Subject: Benchtop glue dispensing robot

Hello,

We equip lamp factories, where operators still run glue round metal caps by hand. We want to offer them a benchtop glue dispensing robot with four 30 cc syringes and a rotary fixture that turns four caps at once. The caps are 22 mm in diameter and 24 mm long, with an 18 mm bore 18 mm deep. With the fixture taken off, the machine must also do flat work. Our customers' flat fixtures use M5 screws on a 25 mm grid, 300 x 300 mm.

It needs 400 x 400 mm of travel in plan at 800 mm/s, and 120 mm in height at 400 mm/s. It carries 10 kg of work besides the rotary fixture, and 5 kg of tools on the head. The caps turn twice a second. Beads should repeat within 0.05 mm either way.

Each machine gets a bench place 800 mm wide and 1,000 mm deep, under a shelf at 700 mm. Everything that sticks out or moves must stay inside that. Our bench lift takes 65 kg. There is 220 V, 50 Hz, with 350 W per place, and air at 0.6 MPa in 6 mm tube.

Operators lean on machines, so the top of the base must take 200 N without touching anything that moves. Glue drips must not reach the guides. An emergency stop must release the glue pressure at once, and the head must not drop. Where a fingertip can enter a slot, 25 mm must stay free at the end of travel (ISO 13854).

We expect to sell 300 a year and need a build cost below 2,800 euro. Our own shop does machining and sheet metal. We can spend 3,000 euro at most on special tooling, and our fitters work with hand tools.

Regards

## Design

**What each axis must push**

I take 3 m/s² as working acceleration and 15 N of drag. The table with rotary fixture and 10 kg of work comes to about 21.7 kg, the head with 5 kg of tools to 11.7 kg, and its lifting part to 6.3 kg.

- Table (Y): 21.7 x 3 + 15 = 80 N
- Head (X): 11.7 x 3 + 15 = 50 N
- Lift (Z): 6.3 x (9.8 + 3) + 15 = 96 N

**What travels: table, arm or bridge**

| Layout | At the brief's limits | Result |
|---|---|---|
| Arm on one column | Head up to 465 mm from the column; the same beam sags 11 times as much as one simply supported at both ends (465³/3 against 530³/48) | Out |
| Travelling bridge, fixed table | Two feet 530 mm apart must be driven in step | Out on cost |
| Fixed bridge, travelling table | One drive per axis; the table sweeps out behind the base | Chosen |

The columns are 15 mm aluminium plates. At 35 N of head acceleration the pair sways 35 x 294³ / (24 x 69,000 x 27,450) = 0.02 mm, provided the beam holds their tops square. Plates of 10 mm would sway 3.4 times as far, more than the bead tolerance. In aluminium the two weigh 3.3 kg; steel would make it 9.6 kg, which the lift limit discourages.

**Reaching 800 mm/s with a stepper**

| Drive | Motor speed at 800 mm/s |
|---|---|
| Ball screw, 10 mm lead | 4,800 rpm |
| Ball screw, 20 mm lead | 2,400 rpm |
| 20-tooth pulley, 3 mm belt | 800 rpm |

A stepper has little torque left at screw speeds, and belts also serve the cost aim. One turn moves 60 mm. A 1,000-line encoder divides that into 4,000 counts of 0.015 mm.

| Axis | Needs | Motor gives at full speed |
|---|---|---|
| Y | 80 N | 0.45 x 2 N m / 9.55 mm = 94 N |
| X | 50 N | 94 N |
| Z | 96 N | 0.45 x 1.2 x 2 / 9.55 mm = 113 N, before belt losses |

The 0.45 is the share of holding torque I expect at 800 rpm. Without its 2:1 reduction, the Z motor would run at half speed and give 0.6 x 1.2 / 9.55 mm = 75 N, too little. A power-off brake on that motor holds the head.

Each axis belt is set to 80 N a run. On X and Y the motor's shaft then carries 160 N at rest, against 170 N allowed 12 mm from the motor's face. A plate lifts the motor so that the belt pulls at 11.5 mm.

Table and head each ride on two profile rails with four blocks. Buffers stand 3 mm beyond travel. The table brings ½ x 21.7 x 0.8² = 7 J to two buffers of 5 J each.

**Needles over the middle of the table**

The bridge stands near the rear and the head hangs forward, so the needles lie 73.5 mm behind the middle of the Y travel. The table is therefore set 73.5 mm back on its saddle, and the needles sweep 200 mm either side of its middle.

Needle tips work 47 to 167 mm above the table, which suits the caps. For flat work, each barrel goes down 47.5 mm on its stop screw and reaches the table top.

The table's own screws, pins and access holes keep at least 11 mm from the M5 grid's holes; in line with the saddle's middle they would take 8 of the 169. The Y belt's clamp therefore sits 12.5 mm forward of that middle. The rotary fixture's two pins are pressed into its own base and lift off with it. In the table they would stand 9 mm up under flat work.

**Four caps on one motor**

Spindles and syringes share an 80 mm pitch. One motor turns the second spindle through 2:1, and a belt links all four. This motor has no encoder, which saves money; a home flag checks its count every turn. An O-ring on an acetal nest grips each cap from inside, and a vent lets the trapped air out.

**Drips, leaning hands and fingertips**

A steel strip covers the Y rails. The decks beside it have lips 9 mm high, and the strip's edges hang 9 mm outside them. The table's risers wind through this gap with 1.5 mm all round.

Under 200 N at mid span the bare strip would sink about 10 mm, onto the riser feet 1.5 mm below. A top hat welded under it brings that to 0.8 mm.

The head's 6 mm ribs pass through 8 mm slits in the beam's front. The lower rib stops 25 mm from the slit's ends. The screw ears of the strip above the upper slit end at the columns, which leaves the upper rib 29 mm at the right; ears across the slit would leave 22 mm. The vertical slits in the head leave 26 mm.

**Making 300 a year without moulds or press dies**

| Pieces | Material | Process and what it asks |
|---|---|---|
| Frame, bed, saddle, table, carriage, columns | 6061-T6 | Milled from plate in two or more set-ups; rounded pocket corners |
| Beam | 6063-T6 | Sawn extrusion, milled and drilled; needs one die |
| Base shell, decks, covers | DC01, 1.2 and 1.5 mm | Laser cut, bent, powder coated; relief at corners |
| Cover strip | S355, 1.5 mm | Laser cut, bent |
| Idler pins, jackshaft | 42CrMo4 | Turned |
| Spindles; nests | 303; acetal | Turned |
| Controller board | FR4 | Etched, machine placed |

Dowelled joints use one hole and one slot, so pin spacing need not be held closely. Motors, drivers, rails, belts, bearings, supplies, valves, probe and pendant are bought.

**Leads, air and stopping**

Nine leads and tubes climb the left column, follow a drag chain in the beam and cross the upper slit side by side in a closed duct. The rotary fixture's two leads use a second chain on the right deck. Blind grommets close the two spare 16 mm ports at the rear, which would let in a finger or a loose screw.

The stop button opens a two-channel safety relay. The valves lose supply at once and vent the syringes. The axes brake from 800 mm/s in 0.8² / (2 x 3) = 0.107 m, taking 0.27 s. After 0.5 s the motor supply is cut and the Z brake closes.

**Order of building, and service**

1. Frame into the shell, then electrics and valves.
2. Y drive on its bed, then saddle, risers, strip and table.
3. Rotary fixture, built on the bench.
4. Beam with X drive, columns and bridge covers, then the head with Z drive and its covers.
5. The remaining leads, the fixture's hood, and a trial with the base open.
6. Decks slide in from the front, under the table; then the table's drag chain, tools and pendant.

Decks and strip draw out forward for service, the right deck once the drag chain is unscrewed from it. The Y belt's jack screw is reached through a hole in the front wall.

**Check against the brief**

| Target | Verdict |
|---|---|
| 400 x 400 x 120 mm travel | Met: 406 x 406 x 126 mm between buffers |
| 800 and 400 mm/s with 10 and 5 kg | Met by calculation; Y and Z margins are thin, to be tested |
| Four caps, two turns a second | Met by calculation: 720°/s needs 240 rpm at the motor; drag to be tested |
| ±0.05 mm | To be tested; encoder count is 0.015 mm |
| 800 x 1,000 x 700 mm place | Met: about 705 x 887 x 631 mm, swept |
| 65 kg | Met: 50 kg design mass; the pieces may add up to about 56 kg, to be weighed |
| 220 V, 350 W | Voltage met; draw not shown: the supplies can give 350 + 75 = 425 W, so the loads must be summed and motor currents capped to suit, then tested |
| Air 0.6 MPa, 6 mm tube | Met: 6 mm push-in unions, regulator to 0.6 MPa |
| 200 N on the base | Met at the strip's middle; its edges and the decks to be tested |
| Drips | To be tested |
| Emergency stop | Pressure release met by circuit, to be tested. Head open: the brake holds it through two belts, and it drops if one tears; the slide needs a brake of its own |
| 25 mm for fingertips | Missed: the lead duct leaves only 17.5 mm at the left end of the upper slit. An 8 mm slit also lets a finger 20 mm deep (ISO 13857). It reaches the carriage plate 8 mm behind the beam's slits, which stops 15 mm from the columns, and the lift's slide 5 mm behind the head's slits, which stops 15 - 9 = 6 mm above their lower end and 221 - 207 = 14 mm below their upper end. Columns 10 mm further out on each side would leave 17.5 + 10 = 27.5 mm at the duct and 15 + 10 = 25 mm at the plate; how the base, buffers and leads follow, and how the slide gains 25 - 6 = 19 mm below and 25 - 14 = 11 mm above, has to be worked out |
| M5 grid | Met: all 169 holes, threaded through the 8 mm table, and nothing stands up under flat work. But the second drag chain hangs on the fixture's arm; a bracket to hold it with the fixture off has yet to be drawn |
| 2,800 euro; 3,000 euro tooling | Not costed; belts, the motor without encoder and a single die serve them. Parts and die must be priced before release |
| Hand tools | Enough for screws and belts; clinch nuts, studs and welds are left to the sheet metal shop, bearings need a hand press, and pins a press or, in the beam and side bars, a hammer |

Weak spots still open:

- With full load at the rear, the rear cross member sags about 0.3 mm. With 10 kg on its rear edge, the 8 mm table bends at least another 0.15 mm. The height probe can measure both.
- On X and Y, close to the motor, a belt's short run goes loose above about 85 N of drive force, so the controller keeps acceleration there to 3 m/s², which takes 80 N at most. Pulling toward the motor still loads its shaft beyond 170 N for a moment: on Y with about 160 + 0.9 x 80 = 232 N, as the short run takes nearly all the pull. That breaks the motor's limit, so both shafts need an outer bearing.
- Only the controller keeps lowered needles off the fixture's hood; its limits for that must be written and tried first.
- Screws of flat fixtures may go 8 mm into the table at most: right under some holes lie the risers, and 4 mm under others the fixed strip, which a longer screw would scrape.
- Outer syringes reach only 80 mm past the table's middle on the far side; the inner two cover the whole grid.

I have yet to draw the wider bridge and the room under and over the lift's slide; the model below has neither. They can't wait until after release, as both places can trap a finger. The slide's own brake, the outer bearings of the X and Y motor shafts and the drag chain's bracket are not drawn yet either.

design.py (build123d, millimetres) builds the pieces and their assembly, and ends with product, the parts list, where each made piece names the folder of its shop programs. Its other words: bodies: what moves as one, the first standing still; joins: how the copies of a body hold; joints: a tree, each at 0 in the pose drawn; after: joints that move first; couples: gears, screws, belts and cables; cables: drawn only; order: each copy with the way it comes from, and how far; show: about six seconds of the product at work; carries: the load of its use; yearly: how many are made in a year; spec: the ratings, loads, sizes and flows of such a product; drives: what moves each axis; tools: tool points with their payload. Part 1 of 4:

FILE: design.py
"""Benchtop glue dispensing robot, 400 x 400 x 120 mm, with four syringes and a four-spindle rotary fixture."""
import math
from contextlib import contextmanager
from itertools import product as combinations

from build123d import *


# y runs from the rear face toward the operator.
UP, DOWN = Vector(0, 0, 1), Vector(0, 0, -1)
RIGHT, LEFT = Vector(1, 0, 0), Vector(-1, 0, 0)
FRONT, REAR = Vector(0, 1, 0), Vector(0, -1, 0)


def both(size, about=0):
    return about - size, about + size


def grid(xs, ys, zs):
    """Every point with one of these x, y and z."""
    return [Vector(p) for p in combinations(*(v if isinstance(v, (tuple, list, range)) else [v] for v in (xs, ys, zs)))]


def row(count, pitch, about=0):
    return [about + (k - (count - 1) / 2) * pitch for k in range(count)]


# ---- Fasteners and sheet
PITCH = {3: 0.5, 4: 0.7, 5: 0.8, 6: 1.0, 8: 1.25}
TAP_DRILL = {3: 2.5, 4: 3.3, 5: 4.2, 6: 5.0, 8: 6.8}
CLEAR = {3: 3.4, 4: 4.5, 5: 5.5, 6: 6.6, 8: 9.0}
COUNTERBORE = {3: 6.5, 4: 8.0, 5: 9.5}
SINK = {3: 3.4, 4: 4.4, 5: 5.4}
CLINCH_HOLE = {3: 4.2, 4: 5.4}
TAPPING_PILOT = 3.2
LEAD_IN, TIGHT, RING_TIGHT = 0.5, 0.02, 0.006  # chamfer of every seat, interference of pins and of bearing rings (k5)
PIN_SLOT_ROOM, PIN_SLOT_PLAY = 0.02, 1  # the slot for the second dowel of a pair: across, and along
CASE_T, COVER_T = 1.5, 1.2  # both are bent to an inside radius of one thickness
CASE_RELIEF, COVER_RELIEF = 4, 3.2  # a bend ends this far from a corner

# ---- Base
WIDTH, DEPTH, HEIGHT = 600, 640, 631
SPAN = 530  # between the columns
FLOOR_Z, DECK_Z, STRIP_Z = 50, 154, 174
INSIDE_Z = FLOOR_Z + CASE_T
SHELL_H = DECK_Z - CASE_T - FLOOR_Z
SHELL_FLANGE, SHELL_TAB = 28.5, 160
DECK_LIP_X, DECK_LIP_H = 82, 10.5
DECK_SCREWS = grid(both(152) + both(232), 21, 0) + grid(both(110) + both(190), DEPTH - 21, 0)
STRIP_W, STRIP_LIP, STRIP_SCREW_X = 188, 8, both(60)
HAT_W, HAT_BRIM, HAT_D, HAT_NOTCH = 70, 94, 9, (96, 10)  # under the strip
FOOT_D, FOOT_TIP_D, FOOT_PAD_H, FOOT_RECESS = 49, 34, 24, 14
FOOT_X, FOOT_Y, FOOT_BLOCK_H, FOOT_BLOCK_SCREWS = 230, (40, DEPTH - 40), 15, (12, 24)
POD_W, POD_L, POD_H, POD_Y = 98, 88, 44, 58
CAN_R, CAN_FLANGE, CAN_SCREW_X, CAN_SCREW_OUT = 12, 10.5, both(33), 5.5  # pod and X motor cover
FAN_X, FAN_Z, FAN_SCREWS, FAN_OPENING = -145, 105, both(35.75), 77  # 80 mm fan
INLET_X, INLET_Z, INLET_SCREWS = -225, 105, both(20)  # IEC 60320 C14
PLATE_Z, PLATE_W, PLATE_H, PLATE_T, RIVET_X, RIVET_Z = 105, 94, 72, 0.5, both(41.5), both(30)
PORT_X, PORT_Z, PORT_D = row(4, 30, 175), (119, 89), 16
AIR_PORTS = [(x, PORT_Z[0]) for x in PORT_X[:3]] + [(x, PORT_Z[1]) for x in PORT_X[:2]]
TRAY_X, TRAY_Y, TRAY_SCREWS = -285, 552, both(33)

# Frame under the decks
SIDE_T, SIDE_Y = 12, (29, DEPTH - 29)
SIDE_X = (SPAN - SIDE_T) / 2
FLOOR_SCREW_Y = (154, 320, 498)
CROSS_Y, CROSS_T, CROSS_SCREW_Z = (137, 520), 15, (12, 46)
DECK_POST_X, DECK_POST_H = both(96), 30
BED_Z, BED_T, BED_W, BED_SCREW_X = 110, 12, 150, both(34)
BED_TOP = BED_Z + BED_T
END_Y, END_T, END_SCREW_X = (19, DEPTH - 19), 12, row(4, 20)

# Electrics and pneumatics in the base
DRIVERS = {"X": (-210, 211, 0), "Z": (-210, 333, 0), "Y": (-10, 211, 180), "U": (-10, 333, 180)}
DRIVER_SCREWS = both(56)
MOTOR_SUPPLY, MOTOR_SUPPLY_SCREWS = Vector(-135, 452), grid(both(75), both(25), 0)
LOGIC_SUPPLY, LOGIC_SUPPLY_SCREWS = Vector(190, 452), grid(both(27.5), 0, 0)
FILTER, FILTER_SCREWS = Vector(-165, 562), grid(0, both(24), 0)
DIN_L, DIN_SCREWS, TERMINALS = 40, both(15), Vector(95, 462)
RELAY_W, RELAY_L, RELAY_H, RELAY_Y, RELAY_RAIL_Z = 22.5, 99, 118.5, 512, 131  # it lies flat, on a rail on the left side bar
BOARD, BOARD_W, BOARD_L, BOARD_T, BOARD_LIFT = Vector(150, 325), 160, 120, 1.6, 10
BOARD_SCREWS = grid(both(75), both(55), 0) + [Vector(-15, 55), Vector(28, -55)]  # corners, and between the plugs of the long edges
BOARD_PLUGS = {**{name: (-73, y) for name, y in zip("YXUZ", row(4, 20))},
               **{name: (x, -53) for name, x in zip(("fan", "home Y", "home Z", "probe", "home X", "home U"), row(6, 15, -24))},
               **{name: (x, 53) for name, x in zip(("supply", "relay", "start", "purge", "usb"), (-62, -2, 20, 33, 52))},
               "valves": (50, -53), "pendant": (73, -35), "io": (73, 25)}
MANIFOLD, MANIFOLD_SCREWS, VALVE_X = Vector(145, 195), grid(both(45), 0, 0), row(5, 18)
EARTH_STUD, BOND_STUDS, DECK_STUD = Vector(-195, 50), grid((-100, 160), 548, 0), Vector(170, 48)
PANEL_Z = 95
MAINS_SWITCH_X, STOP_X, BUTTON_X, USB_X, REGULATOR_X, GAUGE_X = -275, -200, row(3, 30, -115), 55, 215, 155
SOCKET_Y, SOCKET_Z, SOCKET_D = (290, 350), 90, (16, 20)  # pendant and I/O, in the right wall

# ---- Belt drives: HTD 3M, heights above the face that carries the motor or idler
TOOTH_PITCH, BELT_T, WIDE_BELT, NARROW_BELT = 3, 1.2, 15, 9
DRIVE_TEETH, SPINDLE_TEETH, WHEEL_TEETH = 20, 30, 40
DEGREES_A_MM = 360 / (DRIVE_TEETH * TOOTH_PITCH)
BELT_LOW, PULLEY_LOW, HUB_L, CARRIAGE_LIFT = 10, 8.5, 6.5, 28
REDUCTION_CENTRES = 42.4  # belt 177-3M on 20 and 40 teeth
MOTOR_W, MOTOR_BOLTS, MOTOR_PILOT, MOTOR_SHAFT = 57, both(23.57), 38.1, 8  # NEMA 23
LONG_STACK, SHORT_STACK, BRAKE_L, ENCODER_L = 76, 56, 30, 16
PILOT_BORE, MOTOR_WINDOW, FLAT = 38.2, 60, 0.5
MOTOR_PLATE_T, MOTOR_LIFT, MOTOR_PLATE_SEAT, MOTOR_PLATE_SCREWS = 9, 6, 5, (both(34.5), both(12))
DRIVE_W = WIDE_BELT + 3
SLIDER_T, SLIDER_NOSE, SLIDER_SCREWS, JACK_REACH = 8, 18, (-17, -33), 35
CLAMP_L, CLAMP_SIDES, CLAMP_SCREWS, CLAMP_SET_SCREWS, CLAMP_PAD_T, KEY_HOLE = 26, (1, 22.5), (4.5, 19), both(7), 4.5, 6.5
CLAMP_PAD_PLAY = 0.5  # the pad slides in free, and its set screws close this
CLAMP_SUNK, CLAMP_R, CLAMP_PLAY = 4, 3, 0.1  # its back lies in a pocket of what it drives
SENSOR_SIDE, SENSOR_SCREWS, FLAG_SCREWS = 19, both(9.5), (9, 18)
BUFFER_L, BUFFER_D, END_BUFFER_D, Y_BUFFER_X = 12, 10, 16, both(32)

# ---- Y axis
Y_TRAVEL, TABLE_Y = 400, 378
TABLE_W, TABLE_L, TABLE_T, TABLE_Z, TABLE_GRID = 326, 326, 8, 178, 25
Y_MOTOR, Y_IDLER = 65, END_Y[1] + END_T / 2 - JACK_REACH
Y_RAIL_X, Y_RAIL_L, Y_RAIL_HOLES, Y_BLOCKS, Y_BLOCK_SCREWS = both(58), 580, row(10, 60), both(48), both(13)  # HGR15
SADDLE_W, SADDLE_T, SADDLE_Z, Y_CLAMP = 160, 10, BED_TOP + CARRIAGE_LIFT, TABLE_GRID / 2
RISER_L, RISER_FOOT_X, RISER_FOOT_H, RISER_SCREW_Y, RISER_DOWEL_Y = 144, 71, 11, row(3, 48), both(20)
RISER_POST_X, TABLE_SCREW_Y, TABLE_DOWEL_Y = 102, (-62.5, -12.5, 62.5), 37.5  # between the holes of the table's grid
Y_HOME = (DEPTH + Y_TRAVEL + SADDLE_W) / 2 - 1
CHAIN_W, CHAIN_H, CHAIN_PITCH, CHAIN_FLOOR, CHAIN_END_L, CHAIN_SCREWS = 27, 15, 20, 2.5, 22, (9, 17)
Y_CHAIN_X, Y_CHAIN_R, Y_CHAIN_START, Y_CHAIN_BEND, Y_CHAIN_END = 213, 35, 24, 364, 244

# ---- Bridge
BRIDGE_Y, BRIDGE_D, BRIDGE_LOW = 28, 100, 371
BRIDGE_MID = BRIDGE_Y + BRIDGE_D / 2
BEAM_Y, BEAM_Z, BEAM_D, BEAM_H, BEAM_SPACER = 84, 432, 22, 96, 20  # its drive face and middle
BRIDGE_TOP = BEAM_Z + BEAM_H / 2 + BEAM_SPACER + COVER_T
COLUMN_T, COLUMN_TOP, COLUMN_R, COLUMN_W = 15, 496, 30, (WIDTH - SPAN) / 2
COLUMN_X = (SPAN + COLUMN_T) / 2
COLUMN_SCREW_Z = (179, 360)
LOW_STRIP_SCREW, WIDE_BAND_SCREWS, TOP_STRIP_SCREW = -51, (-26.5, 45.5), 58.5  # from the beam's middle
FRONT_COVER_SCREW_Z = tuple(BEAM_Z + z for z in (LOW_STRIP_SCREW, *WIDE_BAND_SCREWS, TOP_STRIP_SCREW))
BAND_L, BAND_EAR, BAND_BULGE, BAND_BULGE_Z = SPAN + 2 * COLUMN_T, 22, 8, (-18, 37)
BEAM_TOP_SCREW_X, BEAM_TOP_SCREW_Y = both(258), 76
X_COVER_W, X_COVER_H, X_COVER_D = 110, 100, 40
VENT_D, VENT_PITCH = 3.5, 10
SLIT, RIB_T = 8, 6  # a slit lets a finger in 20 deep, and its rib stops at least 25 short of either end
COLUMN_BOLTS, COLUMN_DOWELS = grid(0, (42, 114), (80, 138)), [Vector(0, 58, 140), Vector(0, 98, 62)]
DUCT_Y, DUCT_Z, DUCT_X = 75, (82, 128), 287  # cable way into each column
BEAM_BOLTS, BEAM_DOWELS = grid(0, (-16, 0), both(38.5)), grid(0, 10, both(38.5))

# ---- X axis
X_TRAVEL, HEAD_X, X_MOTOR = 400, 69, -225
X_IDLER = SPAN / 2 + COLUMN_T - JACK_REACH
X_RAIL_Z, X_RAIL_L, X_RAIL_HOLES, X_BLOCKS = both(37), 520, row(21, 25), both(26)  # MGN12
MINI_H = 13  # MGN12 rail and block together
RAIL_SEAT = CARRIAGE_LIFT - MINI_H
CARRIAGE_W, CARRIAGE_T, X_CLAMP = 100, 9, 10
RIB_Z, RIB_X, RIB_SCREW_X, RIB_DOWEL_X = (-37, 56), (both(40), (8, 36)), ((-31, 12, 31), (12, 31)), 21.5  # lower and upper
X_HOME, X_BUFFER_Y, X_BUFFER_Z = (X_TRAVEL + CARRIAGE_W) / 2 - 1, BEAM_Y + CARRIAGE_LIFT + CARRIAGE_T / 2, BEAM_Z - 16
X_CHAIN_Y, X_CHAIN_R, X_CHAIN_START, X_CHAIN_BEND, X_CHAIN_END = 47.5, 48, -27, 133, -24
X_CHAIN_TOP = 2 * X_CHAIN_R + CHAIN_H - BEAM_H / 2  # above the beam's middle
LOW_SLIT, TOP_SLIT = (both(SLIT / 2, z) for z in RIB_Z)
CHAIN_TAB_X = 11  # where the chain's bracket begins on the carriage
LEAD_X, LEAD_WAY, LEAD_ROOM, LEAD_Z = -22, 35, 4.2, RIB_Z[1] - RIB_T / 2  # the head's leads lie side by side
DUCT_W, DUCT_L, DUCT_T, DUCT_LID_T, DUCT_SCREWS = 51, (-6.5, 13.5), 5.5, 0.5, both(21.5)  # from the carriage plate's middle

# ---- Head and Z axis, from the foot of the back plate's rear face
HEAD_Y, HEAD_Z, HEAD_W = 146, 359, 117
HEAD_TOP, HEAD_REAR, HEAD_FRONT, HEAD_SKIRT, HOOD_LOW = HEIGHT - HEAD_Z, BRIDGE_Y - HEAD_Y, 53.2, -15, 152
HEAD_VENT_Z, HOOD_SCREW_Z, FRONT_SCREW_Z, SIDE_SCREW_Y = 226, (160, 187), (20, 131), 4
BOTTOM_T, BOTTOM_SCREW_X = 3, both(40)
GUIDE_T, GUIDE_Z, GUIDE_SCREW_X = 7, 147, both(53)
Z_TRAVEL = 120
BACK_W, BACK_T, BACK_THIN, BACK_STEP = HEAD_W - 2 * COVER_T, 12, 8, 208
Z_BELT_X, Z_IDLER, Z_MOTOR = -16, JACK_REACH - BOTTOM_T, 238
Z_MOTOR_X = Z_BELT_X + REDUCTION_CENTRES
Z_RAIL_X, Z_RAIL_L, Z_RAIL_MID, Z_RAIL_HOLES, Z_BLOCKS = both(42), 198, 112, row(8, 25), both(18)  # MGN12
SLIDE_Z, SLIDE_H, SLIDE_T, Z_CLAMP, Z_SENSOR_X, Z_HOME = 171, 72, 8, 21, 18, 147
HOUSING_L, HOUSING_SPIGOT, HOUSING_SCREWS, JACK_BEARINGS, JACK_BEARING_W = 38, 23, both(18), (-34, -4), 6
HOUSING_SPIGOT_H, HOUSING_RELIEF = 2, 0.25  # the housing bears on its face, and its spigot only centres it
JACK_SPACER_L = JACK_BEARINGS[1] - JACK_BEARINGS[0] - JACK_BEARING_W
STOP_BLOCK_X, STOP_BLOCK_Z, STOP_SCREWS, Z_BUFFER_Y = -47, 222, (6, 18), 33
TUBE_HOLE_X, TUBE_HOLE_Z = -44, 256
CARRIER_Y, CARRIER_D, CARRIER_RIB_X, CARRIER_RIB_Z = BACK_T + CARRIAGE_LIFT + SLIDE_T, 17, both(22), (-16, 24)
CARRIER_SCREW_Z, CARRIER_DOWEL_Z, FINGER_GAP = (-10, 18), 4, 26
BAR_DROP, BAR_WEB, BAR_SCREW_X, BAR_PIN_X, HOLDER_H, HOLDER_REACH = 107, 8.5, both(17), both(26), 16, 27
STATIONS = row(4, 80)  # syringes and spindles
SYRINGE_D, SYRINGE_L, SYRINGE_Z, NEEDLE_L = 25.4, 118.5, 10, 16  # 30 cc with a Luer tip
NEEDLE_Y = CARRIER_Y + CARRIER_D + BAR_WEB + HOLDER_REACH
THUMB_Y, BARREL_STOP_X, HOOK_DROP = 48, 21, 5.5
PROBE_X, PROBE_TIP = -3, -38
PROBE_D, PROBE_Z, PROBE_STROKE, PROBE_PISTON = 12, (36, 136), 45, (46, 52)
SADDLE_LEAD = DEPTH / 2 - HEAD_Y - NEEDLE_Y  # the table trails its saddle, so that the needles sweep it evenly
SADDLE_Y = TABLE_Y + SADDLE_LEAD

# ---- Rotary unit, from the middle of the table's rear top edge
UNIT_Y, UNIT_Z = TABLE_Y - TABLE_L / 2, TABLE_Z + TABLE_T
HOOD_W, HOOD_H, HOOD_D, HOOD_R = 380, 130, 110, 22
BOX_W, BOX_D = 130, 95
UNIT_SCREW_X, UNIT_SCREW_Z, LEAD_SLOT_X = both(136), 7.5, 119
POST_T, POST_L, POST_SCREW_Y, ARM_W, ARM_L, ARM_T = 6, 40, (10, 30), 44, 66, 8
POST_H = DECK_Z + 2 * Y_CHAIN_R + CHAIN_H - UNIT_Z
UNIT_BASE_T, UNIT_DOWEL_Y = 12, TABLE_L / 2 - 5.5 * TABLE_GRID  # it is bolted to the table's grid, and its pins enter between the holes
UNIT_BOLTS, UNIT_DOWELS = (grid(both(6 * TABLE_GRID), y, 0) for y in (both(TABLE_GRID, UNIT_DOWEL_Y + TABLE_GRID / 2), UNIT_DOWEL_Y))
SPINDLE_D, SPINDLE_Z, BAR_REAR, BAR_L, BAR_TOP, BAR_DOWEL_X = 12, 64, 82, 290, 86, both(136)
BAR_T = HOOD_D - BAR_REAR
SPINDLE_BEARINGS, RETAINER_T, RETAINER_SCREWS = (0, 18), 2, (both(138), both(15))  # from the bar's rear face
TENSIONERS, ECCENTRIC, ROLLER_Z, ROLLER_W = row(3, 80), 0.7, (2.5, 7.5), 5
SPINDLE_FLAT, SPINDLE_SHIM = 5, 3.5
U_MOTOR_Y, U_MOTOR_Z, U_BRACKET_T, U_BRACKET_SCREW_X = 42, 78, 8, both(15)
WHEEL_W = NARROW_BELT + 3
WHEEL_Y = U_MOTOR_Y + PULLEY_LOW
U_SENSOR_LIFT, NEST_Y, NEST_L, SPIGOT_L = 25, 114, 24, 16

# ---- Pendant
HOLDER_Z, HOLDER_W, HOLDER_D, STRAP_H, HOLDER_SCREW_Y = 401, 88, 37, 30, both(32)
PENDANT_T, PENDANT_Z = 27, (-78, 127)  # from the holder's middle
CORD_D, CORD_LANDS_Y, COIL_Y, COIL_R, COIL_PITCH, COIL_TURNS = 6, 300, 490, 40, 8, 3  # the cord's slack on the bench


# ======================================================================== Features
SECTION = {"x": Plane.YZ, "y": Plane.XZ, "z": Plane.XY}


def ends(size):
    """A size is a (from, to) pair, or a width about zero."""
    return tuple(sorted(size)) if isinstance(size, tuple) else both(size / 2)


def facing(points, way):
    return [Location(Plane(origin=p, z_dir=way)) for p in points]


def turn(origin, x_dir, z_dir):
    return Location(Plane(origin=origin, x_dir=x_dir, z_dir=z_dir))


def prism(corners, axis, span, mode=Mode.ADD):
    """An outline (u, v) or (u, v, corner radius), extruded along an axis."""
    low, high = ends(span)
    with BuildSketch(mode=Mode.PRIVATE) as outline:
        Polygon(*[c[:2] for c in corners], align=None)
        for u, v, radius in (c for c in corners if len(c) == 3 and c[2]):
            fillet(outline.vertices().sort_by_distance((u, v, 0))[0], radius)
    way = {"x": RIGHT, "y": FRONT, "z": UP}[axis]
    extrude(Pos(way * low) * (SECTION[axis] * outline.sketch), amount=high - low, dir=way, mode=mode)


def block(x, y, z, r=0, axis="z", mode=Mode.ADD):
    """A box, with its edges along one axis rounded."""
    sizes = {"x": x, "y": y, "z": z}
    span = sizes.pop(axis)
    (u0, u1), (v0, v1) = map(ends, sizes.values())
    prism([(u0, v0, r), (u1, v0, r), (u1, v1, r), (u0, v1, r)], axis, span, mode)


def pocket(x, y, z, r=0, axis="z"):
    block(x, y, z, r, axis, Mode.SUBTRACT)


def turned(profile, points=((0, 0, 0),), way=UP, mode=Mode.ADD):
    """A profile of (diameter, height), revolved at each point."""
    with BuildPart(mode=Mode.PRIVATE) as round_part:
        with BuildSketch(Plane.XZ):
            Polygon(*[(d / 2, z) for d, z in profile], align=None)
        revolve(axis=Axis.Z)
    with Locations(*facing(points, way)):
        add(round_part.part, mode=mode)


def boss(points, way, d, length, mode=Mode.ADD):
    with Locations(*facing(points, way)):
        Cylinder(d / 2, length, align=(Align.CENTER, Align.CENTER, Align.MIN), mode=mode)


def disc(d, z, mode=Mode.ADD):
    boss([(0, 0, z[0])], UP, d, z[1] - z[0], mode)


def hexagon(across_flats, z, mode=Mode.ADD):
    reach = across_flats / math.sqrt(3)
    prism([(reach * math.cos(k * math.pi / 3), reach * math.sin(k * math.pi / 3)) for k in range(6)], "z", z, mode)


def drill(points, way, d, depth):
    """Holes into the face that looks that way."""
    boss(points, -way, d, depth, Mode.SUBTRACT)


def tap(points, way, m, depth):
    """Blind threads, drilled three pitches deeper."""
    core, floor = TAP_DRILL[m], depth + 3 * PITCH[m]
    turned([(0, 0), (m, 0), (m, -depth), (core, -depth), (core, -floor), (0, -floor - 0.3 * core)], points, way, Mode.SUBTRACT)


def counterbore(points, way, m, depth):
    drill(points, way, CLEAR[m], depth)
    drill(points, way, COUNTERBORE[m], SINK[m])


def countersink(points, way, m, depth):
    head, hole = 2.24 * m, CLEAR[m]  # ISO 10642
    turned([(0, 0), (head, 0), (hole, (hole - head) / 2), (hole, -depth), (0, -depth)], points, way, Mode.SUBTRACT)


def seat(points, way, d, depth):
    """Reamed or bored holes with a lead-in."""
    turned([(0, 0), (d + 2 * LEAD_IN, 0), (d, -LEAD_IN), (d, -depth), (0, -depth)], points, way, Mode.SUBTRACT)


def dowel_hole(points, way, d, depth, room=1, tight=TIGHT):
    """Blind holes for a dowel, with room under the reamer."""
    seat(points, way, d - tight, depth)
    turned([(0, 0), (d - 0.2, 0), (d - 0.2, -depth - room), (0, -depth - room - 0.3 * (d - 0.2))], points, way, Mode.SUBTRACT)


def slot(points, way, along, d, play, depth):
    with BuildSketch(*[Plane(origin=p, x_dir=along, z_dir=way) for p in points], mode=Mode.PRIVATE) as slots:
        SlotCenterToCenter(play, d)
    extrude(slots.sketch, amount=depth, dir=-way, mode=Mode.SUBTRACT)


def dowel_pair(points, way, d, depth, slot_depth=None, play=PIN_SLOT_PLAY):
    """A reamed hole for the first dowel. The second lies in a slot that points at it, and so takes up the scatter of their distance."""
    first, second = points
    seat([first], way, d, depth)
    slot([second], way, (second - first).normalized(), d + PIN_SLOT_ROOM, play, slot_depth or depth)


def folded(line, axis, span, t, r=None):
    """Sheet on the left of a right-angled line, bent at each corner."""
    r, points = r or t, [Vector(p) for p in line]
    ways = [(b - a).normalized() for a, b in zip(points, points[1:])]
    left = [UP.cross(w) * t for w in ways]
    near, far = [(points[0], 0)], [(points[0] + left[0], 0)]
    for k, corner in enumerate(points[1:-1]):
        turns_left = ways[k].cross(ways[k + 1]).Z > 0
        near.append((corner, r + t if turns_left else r))
        far.append((corner + left[k] + left[k + 1], r if turns_left else r + t))
    outline = near + [(points[-1], 0), (points[-1] + left[-1], 0)] + far[::-1]
    prism([(p.X, p.Y, radius) for p, radius in outline], axis, span)


def shifted(points, *by):
    return [p + Vector(*by) for p in points]


def pulley_r(teeth):
    """Radius over the teeth of an HTD 3M pulley."""
    return round(teeth * TOOTH_PITCH / (2 * math.pi) - 0.38, 2)


def sleeve(outside, bore, length):
    with BuildPart() as part:
        turned([(bore, 0), (outside - 0.4, 0), (outside, 0.2), (outside, length - 0.2), (outside - 0.4, length), (bore, length)])
    return part.part


# ======================================================================== Base
def make_base_shell():
    t, h, gap = CASE_T, SHELL_H, CASE_RELIEF
    narrow, wide, step = SPAN / 2, WIDTH / 2, BRIDGE_Y + BRIDGE_D
    tab_h, panel = STRIP_Z - t - FLOOR_Z, PANEL_Z - FLOOR_Z
    with BuildPart() as part:
        # Floor with its four walls
        folded([(0, h - gap), (0, 0), (DEPTH / 2, 0)], "x", SPAN - 2 * gap, t)
        folded([(DEPTH / 2, 0), (DEPTH, 0), (DEPTH, h - gap)], "x", WIDTH - 2 * gap, t)
        folded([(-wide, h), (-wide, 0), (wide, 0), (wide, h)], "y", (step + 0.3, DEPTH - gap), t)
        block(SPAN, (8, step + 1), (0, t))
        block(WIDTH - 2 * t - 0.4, (DEPTH - t, DEPTH), (gap, h - gap))
        for wall in ((0, t), (DEPTH - t, DEPTH)):
            block(SHELL_TAB, wall, (h - gap, tab_h))
        for side in (-1, 1):
            flange = (side * (SHELL_TAB / 2 + 2), side * (narrow - gap))
            folded([(SHELL_FLANGE, h), (0, h), (0, h / 2)], "x", flange, t)
            folded([(DEPTH, h / 2), (DEPTH, h), (DEPTH - SHELL_FLANGE, h)], "x", flange, t)
            block((side * (narrow - 2), side * (wide - t - 0.2)), (DEPTH - t, DEPTH), (gap, h))
            block((side * (wide - t), side * wide), (DEPTH - gap, DEPTH), (gap, h))
            block((side * (narrow - t), side * narrow), (gap, BRIDGE_Y), (t + 0.2, h))
        folded([(-narrow, BRIDGE_Y), (-narrow, 0), (narrow, 0), (narrow, BRIDGE_Y)], "z", (gap, h - gap), t)
        drill(shifted(DECK_SCREWS, 0, 0, h), UP, CLINCH_HOLE[4], t)
        # Rear wall
        fan, inlet = Vector(FAN_X, 0, FAN_Z - FLOOR_Z), Vector(INLET_X, 0, INLET_Z - FLOOR_Z)
        drill([fan], REAR, FAN_OPENING, t)
        drill(shifted(grid(FAN_SCREWS, 0, FAN_SCREWS), fan), REAR, CLEAR[4], t)
        pocket(both(13.75, inlet.X), (0, t), both(15.75, inlet.Z), 1, "y")
        drill(shifted(grid(INLET_SCREWS, 0, 0), inlet), REAR, CLINCH_HOLE[3], t)
        drill(shifted(grid(RIVET_X, 0, RIVET_Z), 0, 0, PLATE_Z - FLOOR_Z), REAR, 3.1, t)
        for x, z in combinations(PORT_X, PORT_Z):
            drill([(x, 0, z - FLOOR_Z)], REAR, 14.4 if (x, z) in AIR_PORTS else PORT_D, t)
        # Front and side walls
        pocket(both(9.6, MAINS_SWITCH_X), (DEPTH - t, DEPTH), both(6.45, panel))
        for xs, d in (((STOP_X, USB_X), 22.4), (BUTTON_X, 16.4), (REGULATOR_X, 30.5), (GAUGE_X, 40.5)):
            drill(grid(xs, DEPTH, panel), FRONT, d, t)
        drill([(0, DEPTH, BED_TOP + SLIDER_T / 2 - FLOOR_Z)], FRONT, 9, t)  # key hole for the belt's jack screw
        pocket(HAT_NOTCH[0], (DEPTH - t, DEPTH), (tab_h - HAT_NOTCH[1], tab_h))  # the strip draws out through it
        for y, d in zip(SOCKET_Y, SOCKET_D):
            drill([(wide, y, SOCKET_Z - FLOOR_Z)], RIGHT, d + 0.4, t)
        for way in (LEFT, RIGHT):  # air intakes beside the supplies
            slot(grid(way.X * wide, row(12, 10, MOTOR_SUPPLY.Y - 10), h / 2), way, UP, 4, 50, t)
        # Floor
        pocket(82, both(32, Y_MOTOR), (0, t), 5)
        for points, d in ((grid(both(FOOT_X), FOOT_Y, 0), CLEAR[8]),
                          (grid(both(SIDE_X), FLOOR_SCREW_Y, 0) + shifted(MOTOR_SUPPLY_SCREWS, MOTOR_SUPPLY) + shifted(MANIFOLD_SCREWS, MANIFOLD), CLEAR[4]),
                          (shifted(LOGIC_SUPPLY_SCREWS, LOGIC_SUPPLY), CLEAR[3]),
                          (grid(CAN_SCREW_X, both(POD_L / 2 + CAN_SCREW_OUT, POD_Y), 0), TAPPING_PILOT),
                          (floor_nuts(), CLINCH_HOLE[4]), (shifted(BOARD_SCREWS, BOARD), CLINCH_HOLE[3]), ([EARTH_STUD, *BOND_STUDS], 4)):
            drill(points, DOWN, d, t)
    return part.part


def floor_nuts():
    """Where drivers, filter and DIN rail are screwed down."""
    drivers = [Vector(x, y + dy) for x, y, _ in DRIVERS.values() for dy in DRIVER_SCREWS]
    return drivers + shifted(FILTER_SCREWS, FILTER) + shifted(grid(DIN_SCREWS, 0, 0), TERMINALS)


def deck(side, holes, d):
    """It draws out forward like a drawer, under the table; what stands out below it lies at its rear end."""
    with BuildPart() as part:
        folded([(DECK_LIP_X, DECK_LIP_H), (DECK_LIP_X, 0), (WIDTH / 2, 0)], "y", (0, DEPTH), CASE_T)
        pocket((SPAN / 2 - 0.6, WIDTH / 2), (0, BRIDGE_Y + BRIDGE_D + 0.6), (0, CASE_T))
        drill([DECK_STUD], DOWN, 4, CASE_T)  # for its earth stud
        drill([p for p in DECK_SCREWS if p.X > 0], DOWN, CLEAR[4], CASE_T)
        if side < 0:
            mirror(about=Plane.YZ, mode=Mode.REPLACE)
        drill(holes, DOWN, d, CASE_T)
    return part.part


def make_left_deck():
    return deck(-1, shifted(grid(0, TRAY_SCREWS, 0), TRAY_X, TRAY_Y), 3)


def make_right_deck():
    return deck(1, shifted(grid(0, CHAIN_SCREWS, 0), Y_CHAIN_X, Y_CHAIN_START), CLINCH_HOLE[3])


def make_cover_strip():
    half = STRIP_W / 2
    with BuildPart() as part:
        folded([(half, -STRIP_LIP), (half, 0), (-half, 0), (-half, -STRIP_LIP)], "y", (0, DEPTH), CASE_T)
        drill(grid(STRIP_SCREW_X, END_Y, 0), UP, CLEAR[4], CASE_T)
    return part.part


def make_strip_stiffener():
    """A top hat, spot welded under the strip: 200 N at mid span sinks them 0.8"""
    t, web, brim = COVER_T, HAT_W / 2 - COVER_T, HAT_BRIM / 2
    with BuildPart() as part:
        folded([(brim, 0), (web, 0), (web, t - HAT_D), (-web, t - HAT_D), (-web, 0), (-brim, 0)], "y", (END_Y[0] + END_T, DEPTH), t)
    return part.part


def make_needle_tray():
    """Spare needles and tip caps lie in its wells."""
    with BuildPart() as part:
        prism([(-6, -39, 3), (6, -39, 3), (13, -24, 3), (13, 24, 3), (6, 39, 3), (-6, 39, 3), (-13, 24, 3), (-13, -24, 3)], "z", (0, 2))
        drill(grid(0, TRAY_SCREWS, 2), UP, CLEAR[3], 2)
        drill([(0, 0, 2)], UP, 2.5, 2)
        slot(grid(0, both(14), 2), UP, RIGHT, 10, 8, 2)
    return part.part


def make_rating_plate():
    with BuildPart() as part:
        block(PLATE_W, PLATE_H, (0, PLATE_T), 3)
        drill(grid(RIVET_X, RIVET_Z, 0), DOWN, 3.1, PLATE_T)
    return part.part


def can_wall(width, height, depth):
    """A rounded band with a welded seam and two flanges at z = 0."""
    x, y, t = width / 2, height / 2, COVER_T
    with BuildPart() as part:
        folded([(x, 0.1), (x, y), (-x, y), (-x, -y), (x, -y), (x, -0.1)], "z", (0, depth - t), t, CAN_R - t)
        pocket(width, height, (0, COVER_RELIEF))
        folded([(y, depth / 2), (y, t), (y + CAN_FLANGE, t)][::-1], "x", width - 2 * CAN_R, t)
        folded([(-y, depth / 2), (-y, t), (-y - CAN_FLANGE, t)], "x", width - 2 * CAN_R, t)
        drill(grid(CAN_SCREW_X, both(y + CAN_SCREW_OUT), 0), DOWN, CLEAR[4], t)
    return part.part


def make_pod_wall():
    return can_wall(POD_W, POD_L, POD_H)


def make_pod_floor():
    with BuildPart() as part:
        block(POD_W, POD_L, (0, COVER_T), CAN_R)
    return part.part


def make_foot():
    height = FLOOR_Z - FOOT_PAD_H
    with BuildPart() as part:
        turned([(CLEAR[8], 0), (FOOT_D - 1, 0), (FOOT_D, 0.5), (FOOT_D, height - 0.5), (FOOT_D - 1, height), (CLEAR[8], height)])
    return part.part


def make_foot_block():
    reach = SPAN / 2 - SIDE_T - FOOT_X
    with BuildPart() as part:
        block((-12, reach), (-10, 30), FOOT_BLOCK_H, 1)
        drill([(0, 0, FOOT_BLOCK_H / 2)], UP, 8, FOOT_BLOCK_H)
        drill(grid(-12, FOOT_BLOCK_SCREWS, 0), LEFT, CLEAR[5], reach + 12)
    return part.part


def foot_block_screws(x, z):
    return grid(x, [y + way * dy for y, way in zip(FOOT_Y, (1, -1)) for dy in FOOT_BLOCK_SCREWS], z)


def make_side_bar():
    face = SIDE_T / 2
    with BuildPart() as part:
        block(SIDE_T, SIDE_Y, (0, SHELL_H - CASE_T))
        for window in ((163, 312), (328, 488), (536, 598)):
            pocket(SIDE_T, window, (16, 87), 10, "x")
        pocket(SIDE_T, both(16, DUCT_Y), tuple(z - INSIDE_Z for z in DUCT_Z), 8, "x")
        drill(shifted(COLUMN_BOLTS, face, 0, -INSIDE_Z), RIGHT, 8, SIDE_T)
        seat(shifted(COLUMN_DOWELS, face, 0, -INSIDE_Z), RIGHT, 6 - TIGHT, SIDE_T)
        drill(grid(face, CROSS_Y, CROSS_SCREW_Z), RIGHT, CLEAR[5], SIDE_T)
        drill(foot_block_screws(face, FOOT_BLOCK_H / 2), RIGHT, 5, SIDE_T)
        drill(shifted(grid(face, RELAY_Y, DIN_SCREWS), 0, 0, RELAY_RAIL_Z - INSIDE_Z), RIGHT, 4, SIDE_T)
        tap(grid(0, FLOOR_SCREW_Y, 0), DOWN, 4, 10)
    return part.part


def make_cross_member():
    half, height = SPAN / 2 - SIDE_T, BED_Z - INSIDE_Z
    with BuildPart() as part:
        block(2 * half, CROSS_T, (0, height))
        for window in ((-232, -44), (-24, 24), (44, 232)):
            pocket(window, CROSS_T, (10, height - 12), 8, "y")
        tap(grid(BED_SCREW_X, 0, height), UP, 5, 12)
        tap(grid(DECK_POST_X, 0, height), UP, 4, 7.5)
        for way in (LEFT, RIGHT):
            tap(grid(way.X * half, 0, CROSS_SCREW_Z), way, 5, 10)
    return part.part


# ======================================================================== Pieces that the belt drives share
def make_motor_plate():
    """It lifts the motor toward the belt, which then pulls 11.5 from the motor's face."""
    (_, screw_x), screw_y = MOTOR_PLATE_SCREWS
    with BuildPart() as part:
        block(78, MOTOR_W + 2, (0, MOTOR_PLATE_T), 2)
        pocket(MOTOR_W + 1, MOTOR_W + 2, (0, MOTOR_LIFT))
        seat([(0, 0, MOTOR_LIFT)], DOWN, PILOT_BORE, MOTOR_PLATE_T)  # NEMA 23 face
        countersink(grid(MOTOR_BOLTS, MOTOR_BOLTS, MOTOR_PLATE_T), UP, 4, MOTOR_PLATE_T)
        drill(grid(*MOTOR_PLATE_SCREWS, 0), DOWN, CLEAR[4], MOTOR_PLATE_T)
        slot(grid(both(screw_x + 4), screw_y, MOTOR_PLATE_T), UP, RIGHT, COUNTERBORE[4], 8, MOTOR_PLATE_T - MOTOR_PLATE_SEAT)
    return part.part


def make_idler_slider():
    """The jack screw in its end draws the belt tight, and two screws in slots lock it."""
    with BuildPart() as part:
        block((-42, SLIDER_NOSE), 21, (0, SLIDER_T), 2)
        seat([(0, 0, SLIDER_T)], UP, 5 - 1.5 * TIGHT, SLIDER_T)
        slot(grid(SLIDER_SCREWS, 0, SLIDER_T), UP, RIGHT, CLEAR[4], 4, SLIDER_T)
        slot(grid(SLIDER_SCREWS, 0, SLIDER_T), UP, RIGHT, COUNTERBORE[4], 4, SINK[4])
        tap([(SLIDER_NOSE, 0, SLIDER_T / 2)], RIGHT, 4, 7.5)
    return part.part


IDLER_PIN = [(4.4, 0.5), (5, 1.3), (5, 25.5), (6.8, 25.5), (6.8, 26.5)]


def make_idler_pin():
    with BuildPart() as part:
        turned([(0, IDLER_PIN[0][1]), *IDLER_PIN, (0, IDLER_PIN[-1][1])])
    return part.part


def make_idler_spacer():
    return sleeve(6.9, 5.1, 6)


def make_belt_clamp():
    """The pad presses eight teeth of the endless belt into its grooves. Set screws at 0.8 N m put 126 MPa in its back."""
    teeth, height = pulley_r(DRIVE_TEETH), CARRIAGE_LIFT + CLAMP_SUNK - BELT_LOW
    with BuildPart() as part:
        block(CLAMP_L, CLAMP_SIDES, (0, height), CLAMP_R)
        pocket(CLAMP_L, (teeth, teeth + BELT_T + CLAMP_PAD_T + CLAMP_PAD_PLAY), (0, WIDE_BELT + 0.3))
        drill(clamp_grooves(), DOWN, 2, WIDE_BELT + 0.3)
        drill(grid(CLAMP_SET_SCREWS, CLAMP_SIDES[1], WIDE_BELT / 2), FRONT, 4, 8)
        tap(grid(0, CLAMP_SCREWS, height), UP, 3, 9)
    return part.part


def clamp_seat(place):
    """The pocket for a belt clamp; place is the middle of the belt loop on the face, with z into the metal."""
    with BuildPart(mode=Mode.PRIVATE) as room:
        block(CLAMP_L + 2 * CLAMP_PLAY, (CLAMP_SIDES[0] - CLAMP_PLAY, CLAMP_SIDES[1] + CLAMP_PLAY), (0, CLAMP_SUNK), CLAMP_R + CLAMP_PLAY)
    add(place * room.part, mode=Mode.SUBTRACT)


def clamp_grooves():
    return grid(row(8, TOOTH_PITCH), pulley_r(DRIVE_TEETH) - 0.2, 0)


def make_clamp_pad():
    with BuildPart() as part:
        block(CLAMP_L, (0, CLAMP_PAD_T), (0, WIDE_BELT))
        drill(grid(CLAMP_SET_SCREWS, CLAMP_PAD_T, WIDE_BELT / 2), FRONT, 4.3, 1)
    return part.part


def make_home_flag():
    t = COVER_T
    with BuildPart() as part:
        folded([(-14, -t / 2), (t, -t / 2), (t, 6.5)], "z", (-12, -2), t)
        block((-14, -3), t, (-22, -2))
        block((-14, t), t, (-22, -14))
        block((0, t), (3.5, 6.5), (-3, 0))
        block((0, t), (3.5, 23), (0, 8))
        drill(grid(t, FLAG_SCREWS, 4), RIGHT, CLEAR[3], t)
    return part.part


# ======================================================================== Y axis
def make_bed():
    with BuildPart() as part:
        block(BED_W, (END_Y[0] - END_T / 2, END_Y[1] + END_T / 2), (0, BED_T), 2)
        for side in (-1, 1):  # shoulders for the rails
            block((side * 45, side * (Y_RAIL_X[1] - 7.5)), both(Y_RAIL_L / 2, DEPTH / 2), (BED_T, BED_T + 3))
        pocket(MOTOR_WINDOW, both(MOTOR_WINDOW / 2, Y_MOTOR), (0, BED_T), 7.5)
        for window in ((155, 310), (330, 500)):
            pocket(76, window, (0, BED_T), 10)
        drill(shifted(grid(Y_RAIL_X, Y_RAIL_HOLES, BED_T), 0, DEPTH / 2), UP, 4, BED_T)
        drill(shifted(grid(*MOTOR_PLATE_SCREWS[::-1], BED_T), 0, Y_MOTOR) + shifted(grid(0, SLIDER_SCREWS, BED_T), 0, Y_IDLER), UP, 4, BED_T)
        drill(shifted(grid(SENSOR_SIDE, SENSOR_SCREWS, BED_T), 0, Y_HOME), UP, 3, BED_T)
        drill(grid(END_SCREW_X, END_Y, BED_T), UP, CLEAR[5], BED_T)
        counterbore(grid(BED_SCREW_X, CROSS_Y, BED_T), UP, 5, BED_T)
    return part.part


def make_end_block():
    height = STRIP_Z - CASE_T - BED_TOP
    with BuildPart() as part:
        prism([(-40, 0), (40, 0), (68, height - 20), (68, height), (-68, height), (-68, height - 20)], "y", END_T)
        pocket(HAT_NOTCH[0], END_T, (height - HAT_NOTCH[1], height + 10), 3.2, "y")
        drill(grid(Y_BUFFER_X, END_T / 2, CARRIAGE_LIFT + SADDLE_T / 2), FRONT, 4, END_T)
        drill([(0, END_T / 2, SLIDER_T / 2)], FRONT, CLEAR[4], END_T)
        tap(grid(STRIP_SCREW_X, 0, height), UP, 4, 10)
        tap(grid(END_SCREW_X, 0, 0), DOWN, 5, 10)
    return part.part


def saddle_screws(z):
    return [p + q for p in grid(Y_RAIL_X, Y_BLOCKS, z) for q in grid(Y_BLOCK_SCREWS, Y_BLOCK_SCREWS, 0)]


def make_saddle():
    with BuildPart() as part:
        block(SADDLE_W, SADDLE_W, (0, SADDLE_T), 3)
        for window in ((-64, Y_CLAMP - 20), (Y_CLAMP + 20, 64)):
            pocket(64, window, (0, SADDLE_T), 8)
        counterbore(saddle_screws(SADDLE_T), UP, 4, SADDLE_T)
        clamp_seat(turn((0, Y_CLAMP, 0), FRONT, UP))
        counterbore(grid([-u for u in CLAMP_SCREWS], Y_CLAMP, SADDLE_T), UP, 3, SADDLE_T)
        drill(grid(both(RISER_FOOT_X), RISER_SCREW_Y, SADDLE_T), UP, 4, SADDLE_T)
        seat(grid(both(RISER_FOOT_X), RISER_DOWEL_Y, SADDLE_T), UP, 5 - TIGHT, SADDLE_T)
        tap(grid([SENSOR_SIDE - u for u in FLAG_SCREWS], SADDLE_W / 2, 4), FRONT, 3, 7)
    return part.part


def make_riser():
    """It winds over the deck's lip and under the strip's edge, so that drips cannot reach the rails"""
    top, foot = TABLE_Z - SADDLE_Z - SADDLE_T, RISER_FOOT_H
    with BuildPart() as part:
        prism([(62, 0), (80.5, 0), (80.5, 4.5), (85, 4.5), (85, -4.5), (108.5, -4.5), (108.5, top), (95.5, top),
               (95.5, 4.5), (91, 4.5), (91, foot), (62, foot)], "y", RISER_L)
        counterbore(grid(RISER_FOOT_X, RISER_SCREW_Y, foot), UP, 4, foot)
        dowel_pair(grid(RISER_FOOT_X, RISER_DOWEL_Y, 0), DOWN, 5, foot, slot_depth=9)
        tap(grid(RISER_POST_X, TABLE_SCREW_Y, top), UP, 5, 11)
        dowel_hole([(RISER_POST_X, TABLE_DOWEL_Y, top)], UP, 6, 10)
    return part.part


def table_dowels(z):
    return [Vector(side * RISER_POST_X, SADDLE_LEAD + side * TABLE_DOWEL_Y, z) for side in (1, -1)]


def table_screws(z):
    return [Vector(side * RISER_POST_X, SADDLE_LEAD + side * y, z) for side in (1, -1) for y in TABLE_SCREW_Y]


def make_table():
    screws = table_screws(TABLE_T)
    dowels = table_dowels(TABLE_T)
    key_holes = grid([-u for u in CLAMP_SCREWS], SADDLE_LEAD + Y_CLAMP, TABLE_T) + grid(U_BRACKET_SCREW_X, U_MOTOR_Y + (U_BRACKET_T - TABLE_L) / 2, TABLE_T)
    field = grid(row(13, TABLE_GRID), row(13, TABLE_GRID), TABLE_T)
    with BuildPart() as part:
        block(TABLE_W, TABLE_L, (0, TABLE_T), 2)
        drill(field, UP, 5, TABLE_T)  # M5 fixture grid
        drill(key_holes, UP, KEY_HOLE, TABLE_T)  # to the screws of the belt clamp and of the U motor's bracket
        counterbore(screws, UP, 5, TABLE_T)
        seat(dowels[:1], UP, 6, TABLE_T)
        slot(dowels[1:2], UP, RIGHT, 6.02, 2, TABLE_T)  # takes up the risers' spacing
        dowel_pair(shifted(UNIT_DOWELS, 0, -TABLE_L / 2, TABLE_T), UP, 6, TABLE_T)  # for the rotary unit's pins
        tap(grid(both(103), -TABLE_L / 2, TABLE_T / 2), REAR, 4, 6)  # for a back fence
    return part.part


# ======================================================================== Bridge and X axis
def make_column():
    face, origin = COLUMN_T / 2, Vector(0, BRIDGE_MID, FLOOR_Z)
    on_face = lambda points: shifted(points, Vector(face, 0, 0) - origin)
    at_beam = lambda points: on_face(shifted(points, 0, BEAM_Y, BEAM_Z))
    edge = BRIDGE_D / 2 - COVER_T
    with BuildPart() as part:
        block(COLUMN_T, 2 * edge, (0, COLUMN_TOP - FLOOR_Z))
        tap(grid(0, -edge, [z - FLOOR_Z for z in COLUMN_SCREW_Z]), REAR, 4, 9)
        # Bolts, dowels and cable ways
        tap(grid(0, edge, [z - FLOOR_Z for z in COLUMN_SCREW_Z[:1] + FRONT_COVER_SCREW_Z]), FRONT, 4, 7)
        drill(on_face(COLUMN_BOLTS), RIGHT, CLEAR[8], COLUMN_T)
        dowel_pair(on_face(COLUMN_DOWELS), RIGHT, 6, COLUMN_T)
        drill(at_beam(BEAM_BOLTS), RIGHT, CLEAR[6], COLUMN_T)
        dowel_pair(at_beam(BEAM_DOWELS), RIGHT, 5, COLUMN_T)
        drill(at_beam(grid(0, SLIDER_T / 2, 0)), RIGHT, CLEAR[4], COLUMN_T)
        drill(at_beam(grid(0, 2, SENSOR_SIDE - 1)), RIGHT, 9, COLUMN_T)
        drill(on_face(grid(0, X_BUFFER_Y, X_BUFFER_Z)), RIGHT, 4, COLUMN_T)
        pocket(COLUMN_T, both(16, DUCT_Y - BRIDGE_MID), tuple(z - FLOOR_Z for z in DUCT_Z), 8, "x")
        pocket(COLUMN_T, both(11.5, X_CHAIN_Y - BRIDGE_MID), (374 - FLOOR_Z, 408 - FLOOR_Z), 5.5, "x")
    return part.part


def column_cover(holder):
    """A channel whose web is rolled over the rounded tops of its cheeks."""
    t, half, top = COVER_T, BRIDGE_D / 2, BRIDGE_TOP - FLOOR_Z
    straight = top - COLUMN_R - 2
    with BuildPart() as part:
        folded([(0, -half), (COLUMN_W, -half), (COLUMN_W, half), (0, half)], "z", (0, straight), t)
        folded([(COLUMN_W, straight - 10), (COLUMN_W, top), (0, top)], "y", BRIDGE_D - 2 * COVER_RELIEF, t, COLUMN_R - t)
        for cheek in ((-half, t - half), (half - t, half)):
            block((0, COLUMN_W - COVER_RELIEF), cheek, (straight, straight + 2))
            prism([(0, straight + 1.5), (COLUMN_W, straight + 1.5), (COLUMN_W, top, COLUMN_R), (0, top)], "y", cheek)
        drill(grid(COLUMN_T / 2, -half, [z - FLOOR_Z for z in COLUMN_SCREW_Z]), REAR, CLEAR[4], t)
        drill(grid(COLUMN_T / 2, half, [z - FLOOR_Z for z in COLUMN_SCREW_Z[:1] + FRONT_COVER_SCREW_Z]), FRONT, CLEAR[4], t)
        if holder:
            drill(grid(COLUMN_W, HOLDER_SCREW_Y, HOLDER_Z - FLOOR_Z), RIGHT, CLINCH_HOLE[3], t)
        else:
            mirror(about=Plane.YZ, mode=Mode.REPLACE)
    return part.part


def make_left_column_cover():
    return column_cover(holder=False)


def make_right_column_cover():
    return column_cover(holder=True)

def beam_section(stock=0):
    """Outline and cell of the extrusion: two rail seats with shoulders, and a shelf for the chain"""
    top, seat_y, shelf = BEAM_H / 2, RAIL_SEAT + stock, X_CHAIN_Y - CHAIN_W / 2 - BEAM_Y
    rib = [(0, 30), (seat_y, 30), (seat_y, 43 - stock), (RAIL_SEAT + 2, 43 - stock), (RAIL_SEAT + 2, top)]
    outline = [(y, -z) for y, z in rib[::-1]] + rib + [(-BEAM_D, top), (-BEAM_D, -top), (shelf, -top), (shelf, -top - 4), (6 - BEAM_D, -top - 4), (6 - BEAM_D, -top)]
    return outline, [(4 - BEAM_D, -32), (-6, -32), (-6, 32), (4 - BEAM_D, 32)]


def make_beam():
    outline, cell = beam_section()
    with BuildPart() as part:
        prism(outline, "x", SPAN)
        prism(cell, "x", SPAN, Mode.SUBTRACT)
        pocket(both(MOTOR_WINDOW / 2, X_MOTOR), (-BEAM_D, 0), MOTOR_WINDOW - 1, 7.5, "y")
        tap(grid(X_RAIL_HOLES, RAIL_SEAT, X_RAIL_Z), FRONT, 3, 6)
        drill(shifted(grid(MOTOR_PLATE_SCREWS[0], 0, MOTOR_PLATE_SCREWS[1]), X_MOTOR, 0) + shifted(grid(SLIDER_SCREWS, 0, 0), X_IDLER, 0), FRONT, 4, 6)
        drill(shifted(grid(SENSOR_SCREWS, 0, SENSOR_SIDE), X_HOME, 0), FRONT, 3, 6)
        drill(shifted(grid(CHAIN_SCREWS, X_CHAIN_Y - BEAM_Y, -BEAM_H / 2), X_CHAIN_START, 0), UP, 3, 4)
        tap(grid(BEAM_TOP_SCREW_X, BEAM_TOP_SCREW_Y - BEAM_Y, BEAM_H / 2), UP, 4, 8)
        for way in (LEFT, RIGHT):
            tap(shifted(BEAM_BOLTS, way * SPAN / 2), way, 6, 17)
            dowel_hole(shifted(BEAM_DOWELS, way * SPAN / 2), way, 5, 9, room=0)
    return part.part


def make_beam_cover():
    low, top = BRIDGE_LOW - BEAM_Z, BRIDGE_TOP - BEAM_Z
    with BuildPart() as part:
        folded([(BRIDGE_D, top), (0, top), (0, low), (BRIDGE_D, low)], "x", SPAN - 1, COVER_T)
        pocket(both(31, X_MOTOR), (0, COVER_T), (-41, 32), 3, "y")
        drill(grid(BEAM_TOP_SCREW_X, BEAM_TOP_SCREW_Y - BRIDGE_Y, top), UP, CLEAR[4], COVER_T)
        drill(shifted(grid(CAN_SCREW_X, 0, both(X_COVER_H / 2 + CAN_SCREW_OUT)), X_MOTOR, 0), REAR, TAPPING_PILOT, COVER_T)
        pocket(SPAN, (BRIDGE_D - 1.5, BRIDGE_D), (low, top))  # clears the front strips' bends
    return part.part


# Three strips close the beam's front, with two slits between them for the carriage's ribs and the lead duct.
# The band in the middle draws out sideways with the head in place.
def beam_strip(way, edge, cover):
    """An angle from a slit's edge that laps over the beam cover."""
    lap = cover + way * (COVER_T + 0.4)
    folded([(COVER_T, edge), (COVER_T, lap), (-9, lap)][::way], "x", SPAN - 1, COVER_T)


def ears(z):
    for side in (-1, 1):
        block((side * (BAND_L / 2 - BAND_EAR), side * BAND_L / 2), (0, COVER_T), z, 2, "y")


def make_beam_low_strip():
    with BuildPart() as part:
        beam_strip(-1, LOW_SLIT[0], BRIDGE_LOW - BEAM_Z)
        ears(both(6, LOW_STRIP_SCREW))
        drill(grid(both(COLUMN_X), 0, LOW_STRIP_SCREW), REAR, CLEAR[4], COVER_T)
    return part.part


def make_beam_top_strip():
    with BuildPart() as part:
        beam_strip(1, TOP_SLIT[1], BRIDGE_TOP - BEAM_Z)
        ears((TOP_STRIP_SCREW - 5.5, TOP_STRIP_SCREW + 7.5))
        pocket(SPAN, (0, COVER_T), TOP_SLIT)  # the ears leave the slit open up to the columns
        drill(grid(both(COLUMN_X), 0, TOP_STRIP_SCREW), REAR, CLEAR[4], COVER_T)
    return part.part


def make_wide_band():
    """A top hat in section, so that a hand cannot bend it"""
    low, high = BAND_BULGE_Z
    with BuildPart() as part:
        folded([(0, TOP_SLIT[0]), (0, high), (BAND_BULGE, high), (BAND_BULGE, low), (0, low), (0, LOW_SLIT[1])], "x", BAND_L, COVER_T)
        drill(grid(both(COLUMN_X), 0, WIDE_BAND_SCREWS), REAR, CLEAR[4], COVER_T)
    return part.part


def make_x_cover_wall():
    return can_wall(X_COVER_W, X_COVER_H, X_COVER_D)


def make_x_cover_face():
    with BuildPart() as part:
        block(X_COVER_W, X_COVER_H, (0, COVER_T), CAN_R)
        drill(grid(row(10, VENT_PITCH), row(9, VENT_PITCH), 0), DOWN, VENT_D, COVER_T)
    return part.part


def carriage_screws(y):
    return [p + q for p in grid(X_BLOCKS, y, X_RAIL_Z) for q in grid(both(10), 0, both(10))]


def rib_screws(y):
    return [p for xs, z in zip(RIB_SCREW_X, RIB_Z) for p in grid(xs, y, z)]


def make_x_carriage():
    reach, half, step = HEAD_Y - BEAM_Y - CARRIAGE_LIFT, CARRIAGE_W / 2, RIB_X[1][0] - 1
    with BuildPart() as part:
        prism([(-half, -51), (half, -51), (half, X_CHAIN_TOP), (step, X_CHAIN_TOP), (step, LEAD_Z, 3.2), (-half, LEAD_Z)], "y", (0, CARRIAGE_T))
        for x, z in zip(RIB_X, RIB_Z):  # ribs through the slits
            block(x, (CARRIAGE_T, reach), both(RIB_T / 2, z), 2, "y")
        clamp_seat(turn((X_CLAMP, 0, 0), RIGHT, FRONT))
        drill(carriage_screws(CARRIAGE_T) + grid(X_CLAMP, CARRIAGE_T, [-u for u in CLAMP_SCREWS]), FRONT, CLEAR[3], CARRIAGE_T)
        tap(rib_screws(reach), FRONT, 3, 9)
        dowel_hole([(RIB_DOWEL_X, reach, RIB_Z[0])], FRONT, 3, 7, tight=0)
        slot([(RIB_DOWEL_X, reach, RIB_Z[1])], FRONT, UP, 3 + PIN_SLOT_ROOM, RIB_T, 6.5)  # the upper dowel lies in a groove across its rib
        tap(grid(half, 4, [SENSOR_SIDE - u for u in FLAG_SCREWS]), RIGHT, 3, 7)
        tap(shifted(grid(CHAIN_SCREWS, CARRIAGE_T / 2, X_CHAIN_TOP), CHAIN_TAB_X, 0), UP, 3, 8)
        tap(shifted(grid(DUCT_SCREWS, CARRIAGE_T / 2, LEAD_Z), LEAD_X, 0), UP, 3, 7.5)
    return part.part


def make_x_chain_bracket():
    reach, aside, w = BEAM_Y + CARRIAGE_LIFT + CARRIAGE_T / 2 - X_CHAIN_Y, CHAIN_TAB_X - X_CHAIN_END, CHAIN_END_L
    corners = [(0, -10), (w, -10), (w + aside, reach - 25), (w + aside, reach + 5), (aside, reach + 5), (0, 10)]
    with BuildPart() as part:
        prism([(x, y, 3) for x, y in corners], "z", (0, 2))
        drill(grid(CHAIN_SCREWS, 0, 0) + shifted(grid(CHAIN_SCREWS, reach, 0), aside, 0), DOWN, CLEAR[3], 2)
    return part.part


def duct_plate(thickness):
    block(DUCT_W, DUCT_L, (0, thickness), 1)
    drill(grid(DUCT_SCREWS, 0, 0), DOWN, CLEAR[3], thickness)


def make_lead_duct():
    """With its lid it carries the head's leads through the upper slit, clear of both sheet edges"""
    with BuildPart() as part:
        duct_plate(DUCT_T)
        pocket(LEAD_WAY, DUCT_L, (DUCT_T - LEAD_ROOM, DUCT_T))
    return part.part


def make_duct_lid():
    with BuildPart() as part:
        duct_plate(DUCT_LID_T)
    return part.part


def make_pendant_holder():
    half = HOLDER_W / 2
    with BuildPart() as part:
        folded([(0, 18 - half), (0, -half), (HOLDER_D, -half), (HOLDER_D, half), (0, half), (0, half - 18)], "z", STRAP_H, CASE_T)
        drill(grid(0, HOLDER_SCREW_Y, 0), LEFT, CLEAR[3], CASE_T)
        drill(grid(HOLDER_D, HOLDER_SCREW_Y, 0), RIGHT, 8, CASE_T)  # for the driver
    return part.part
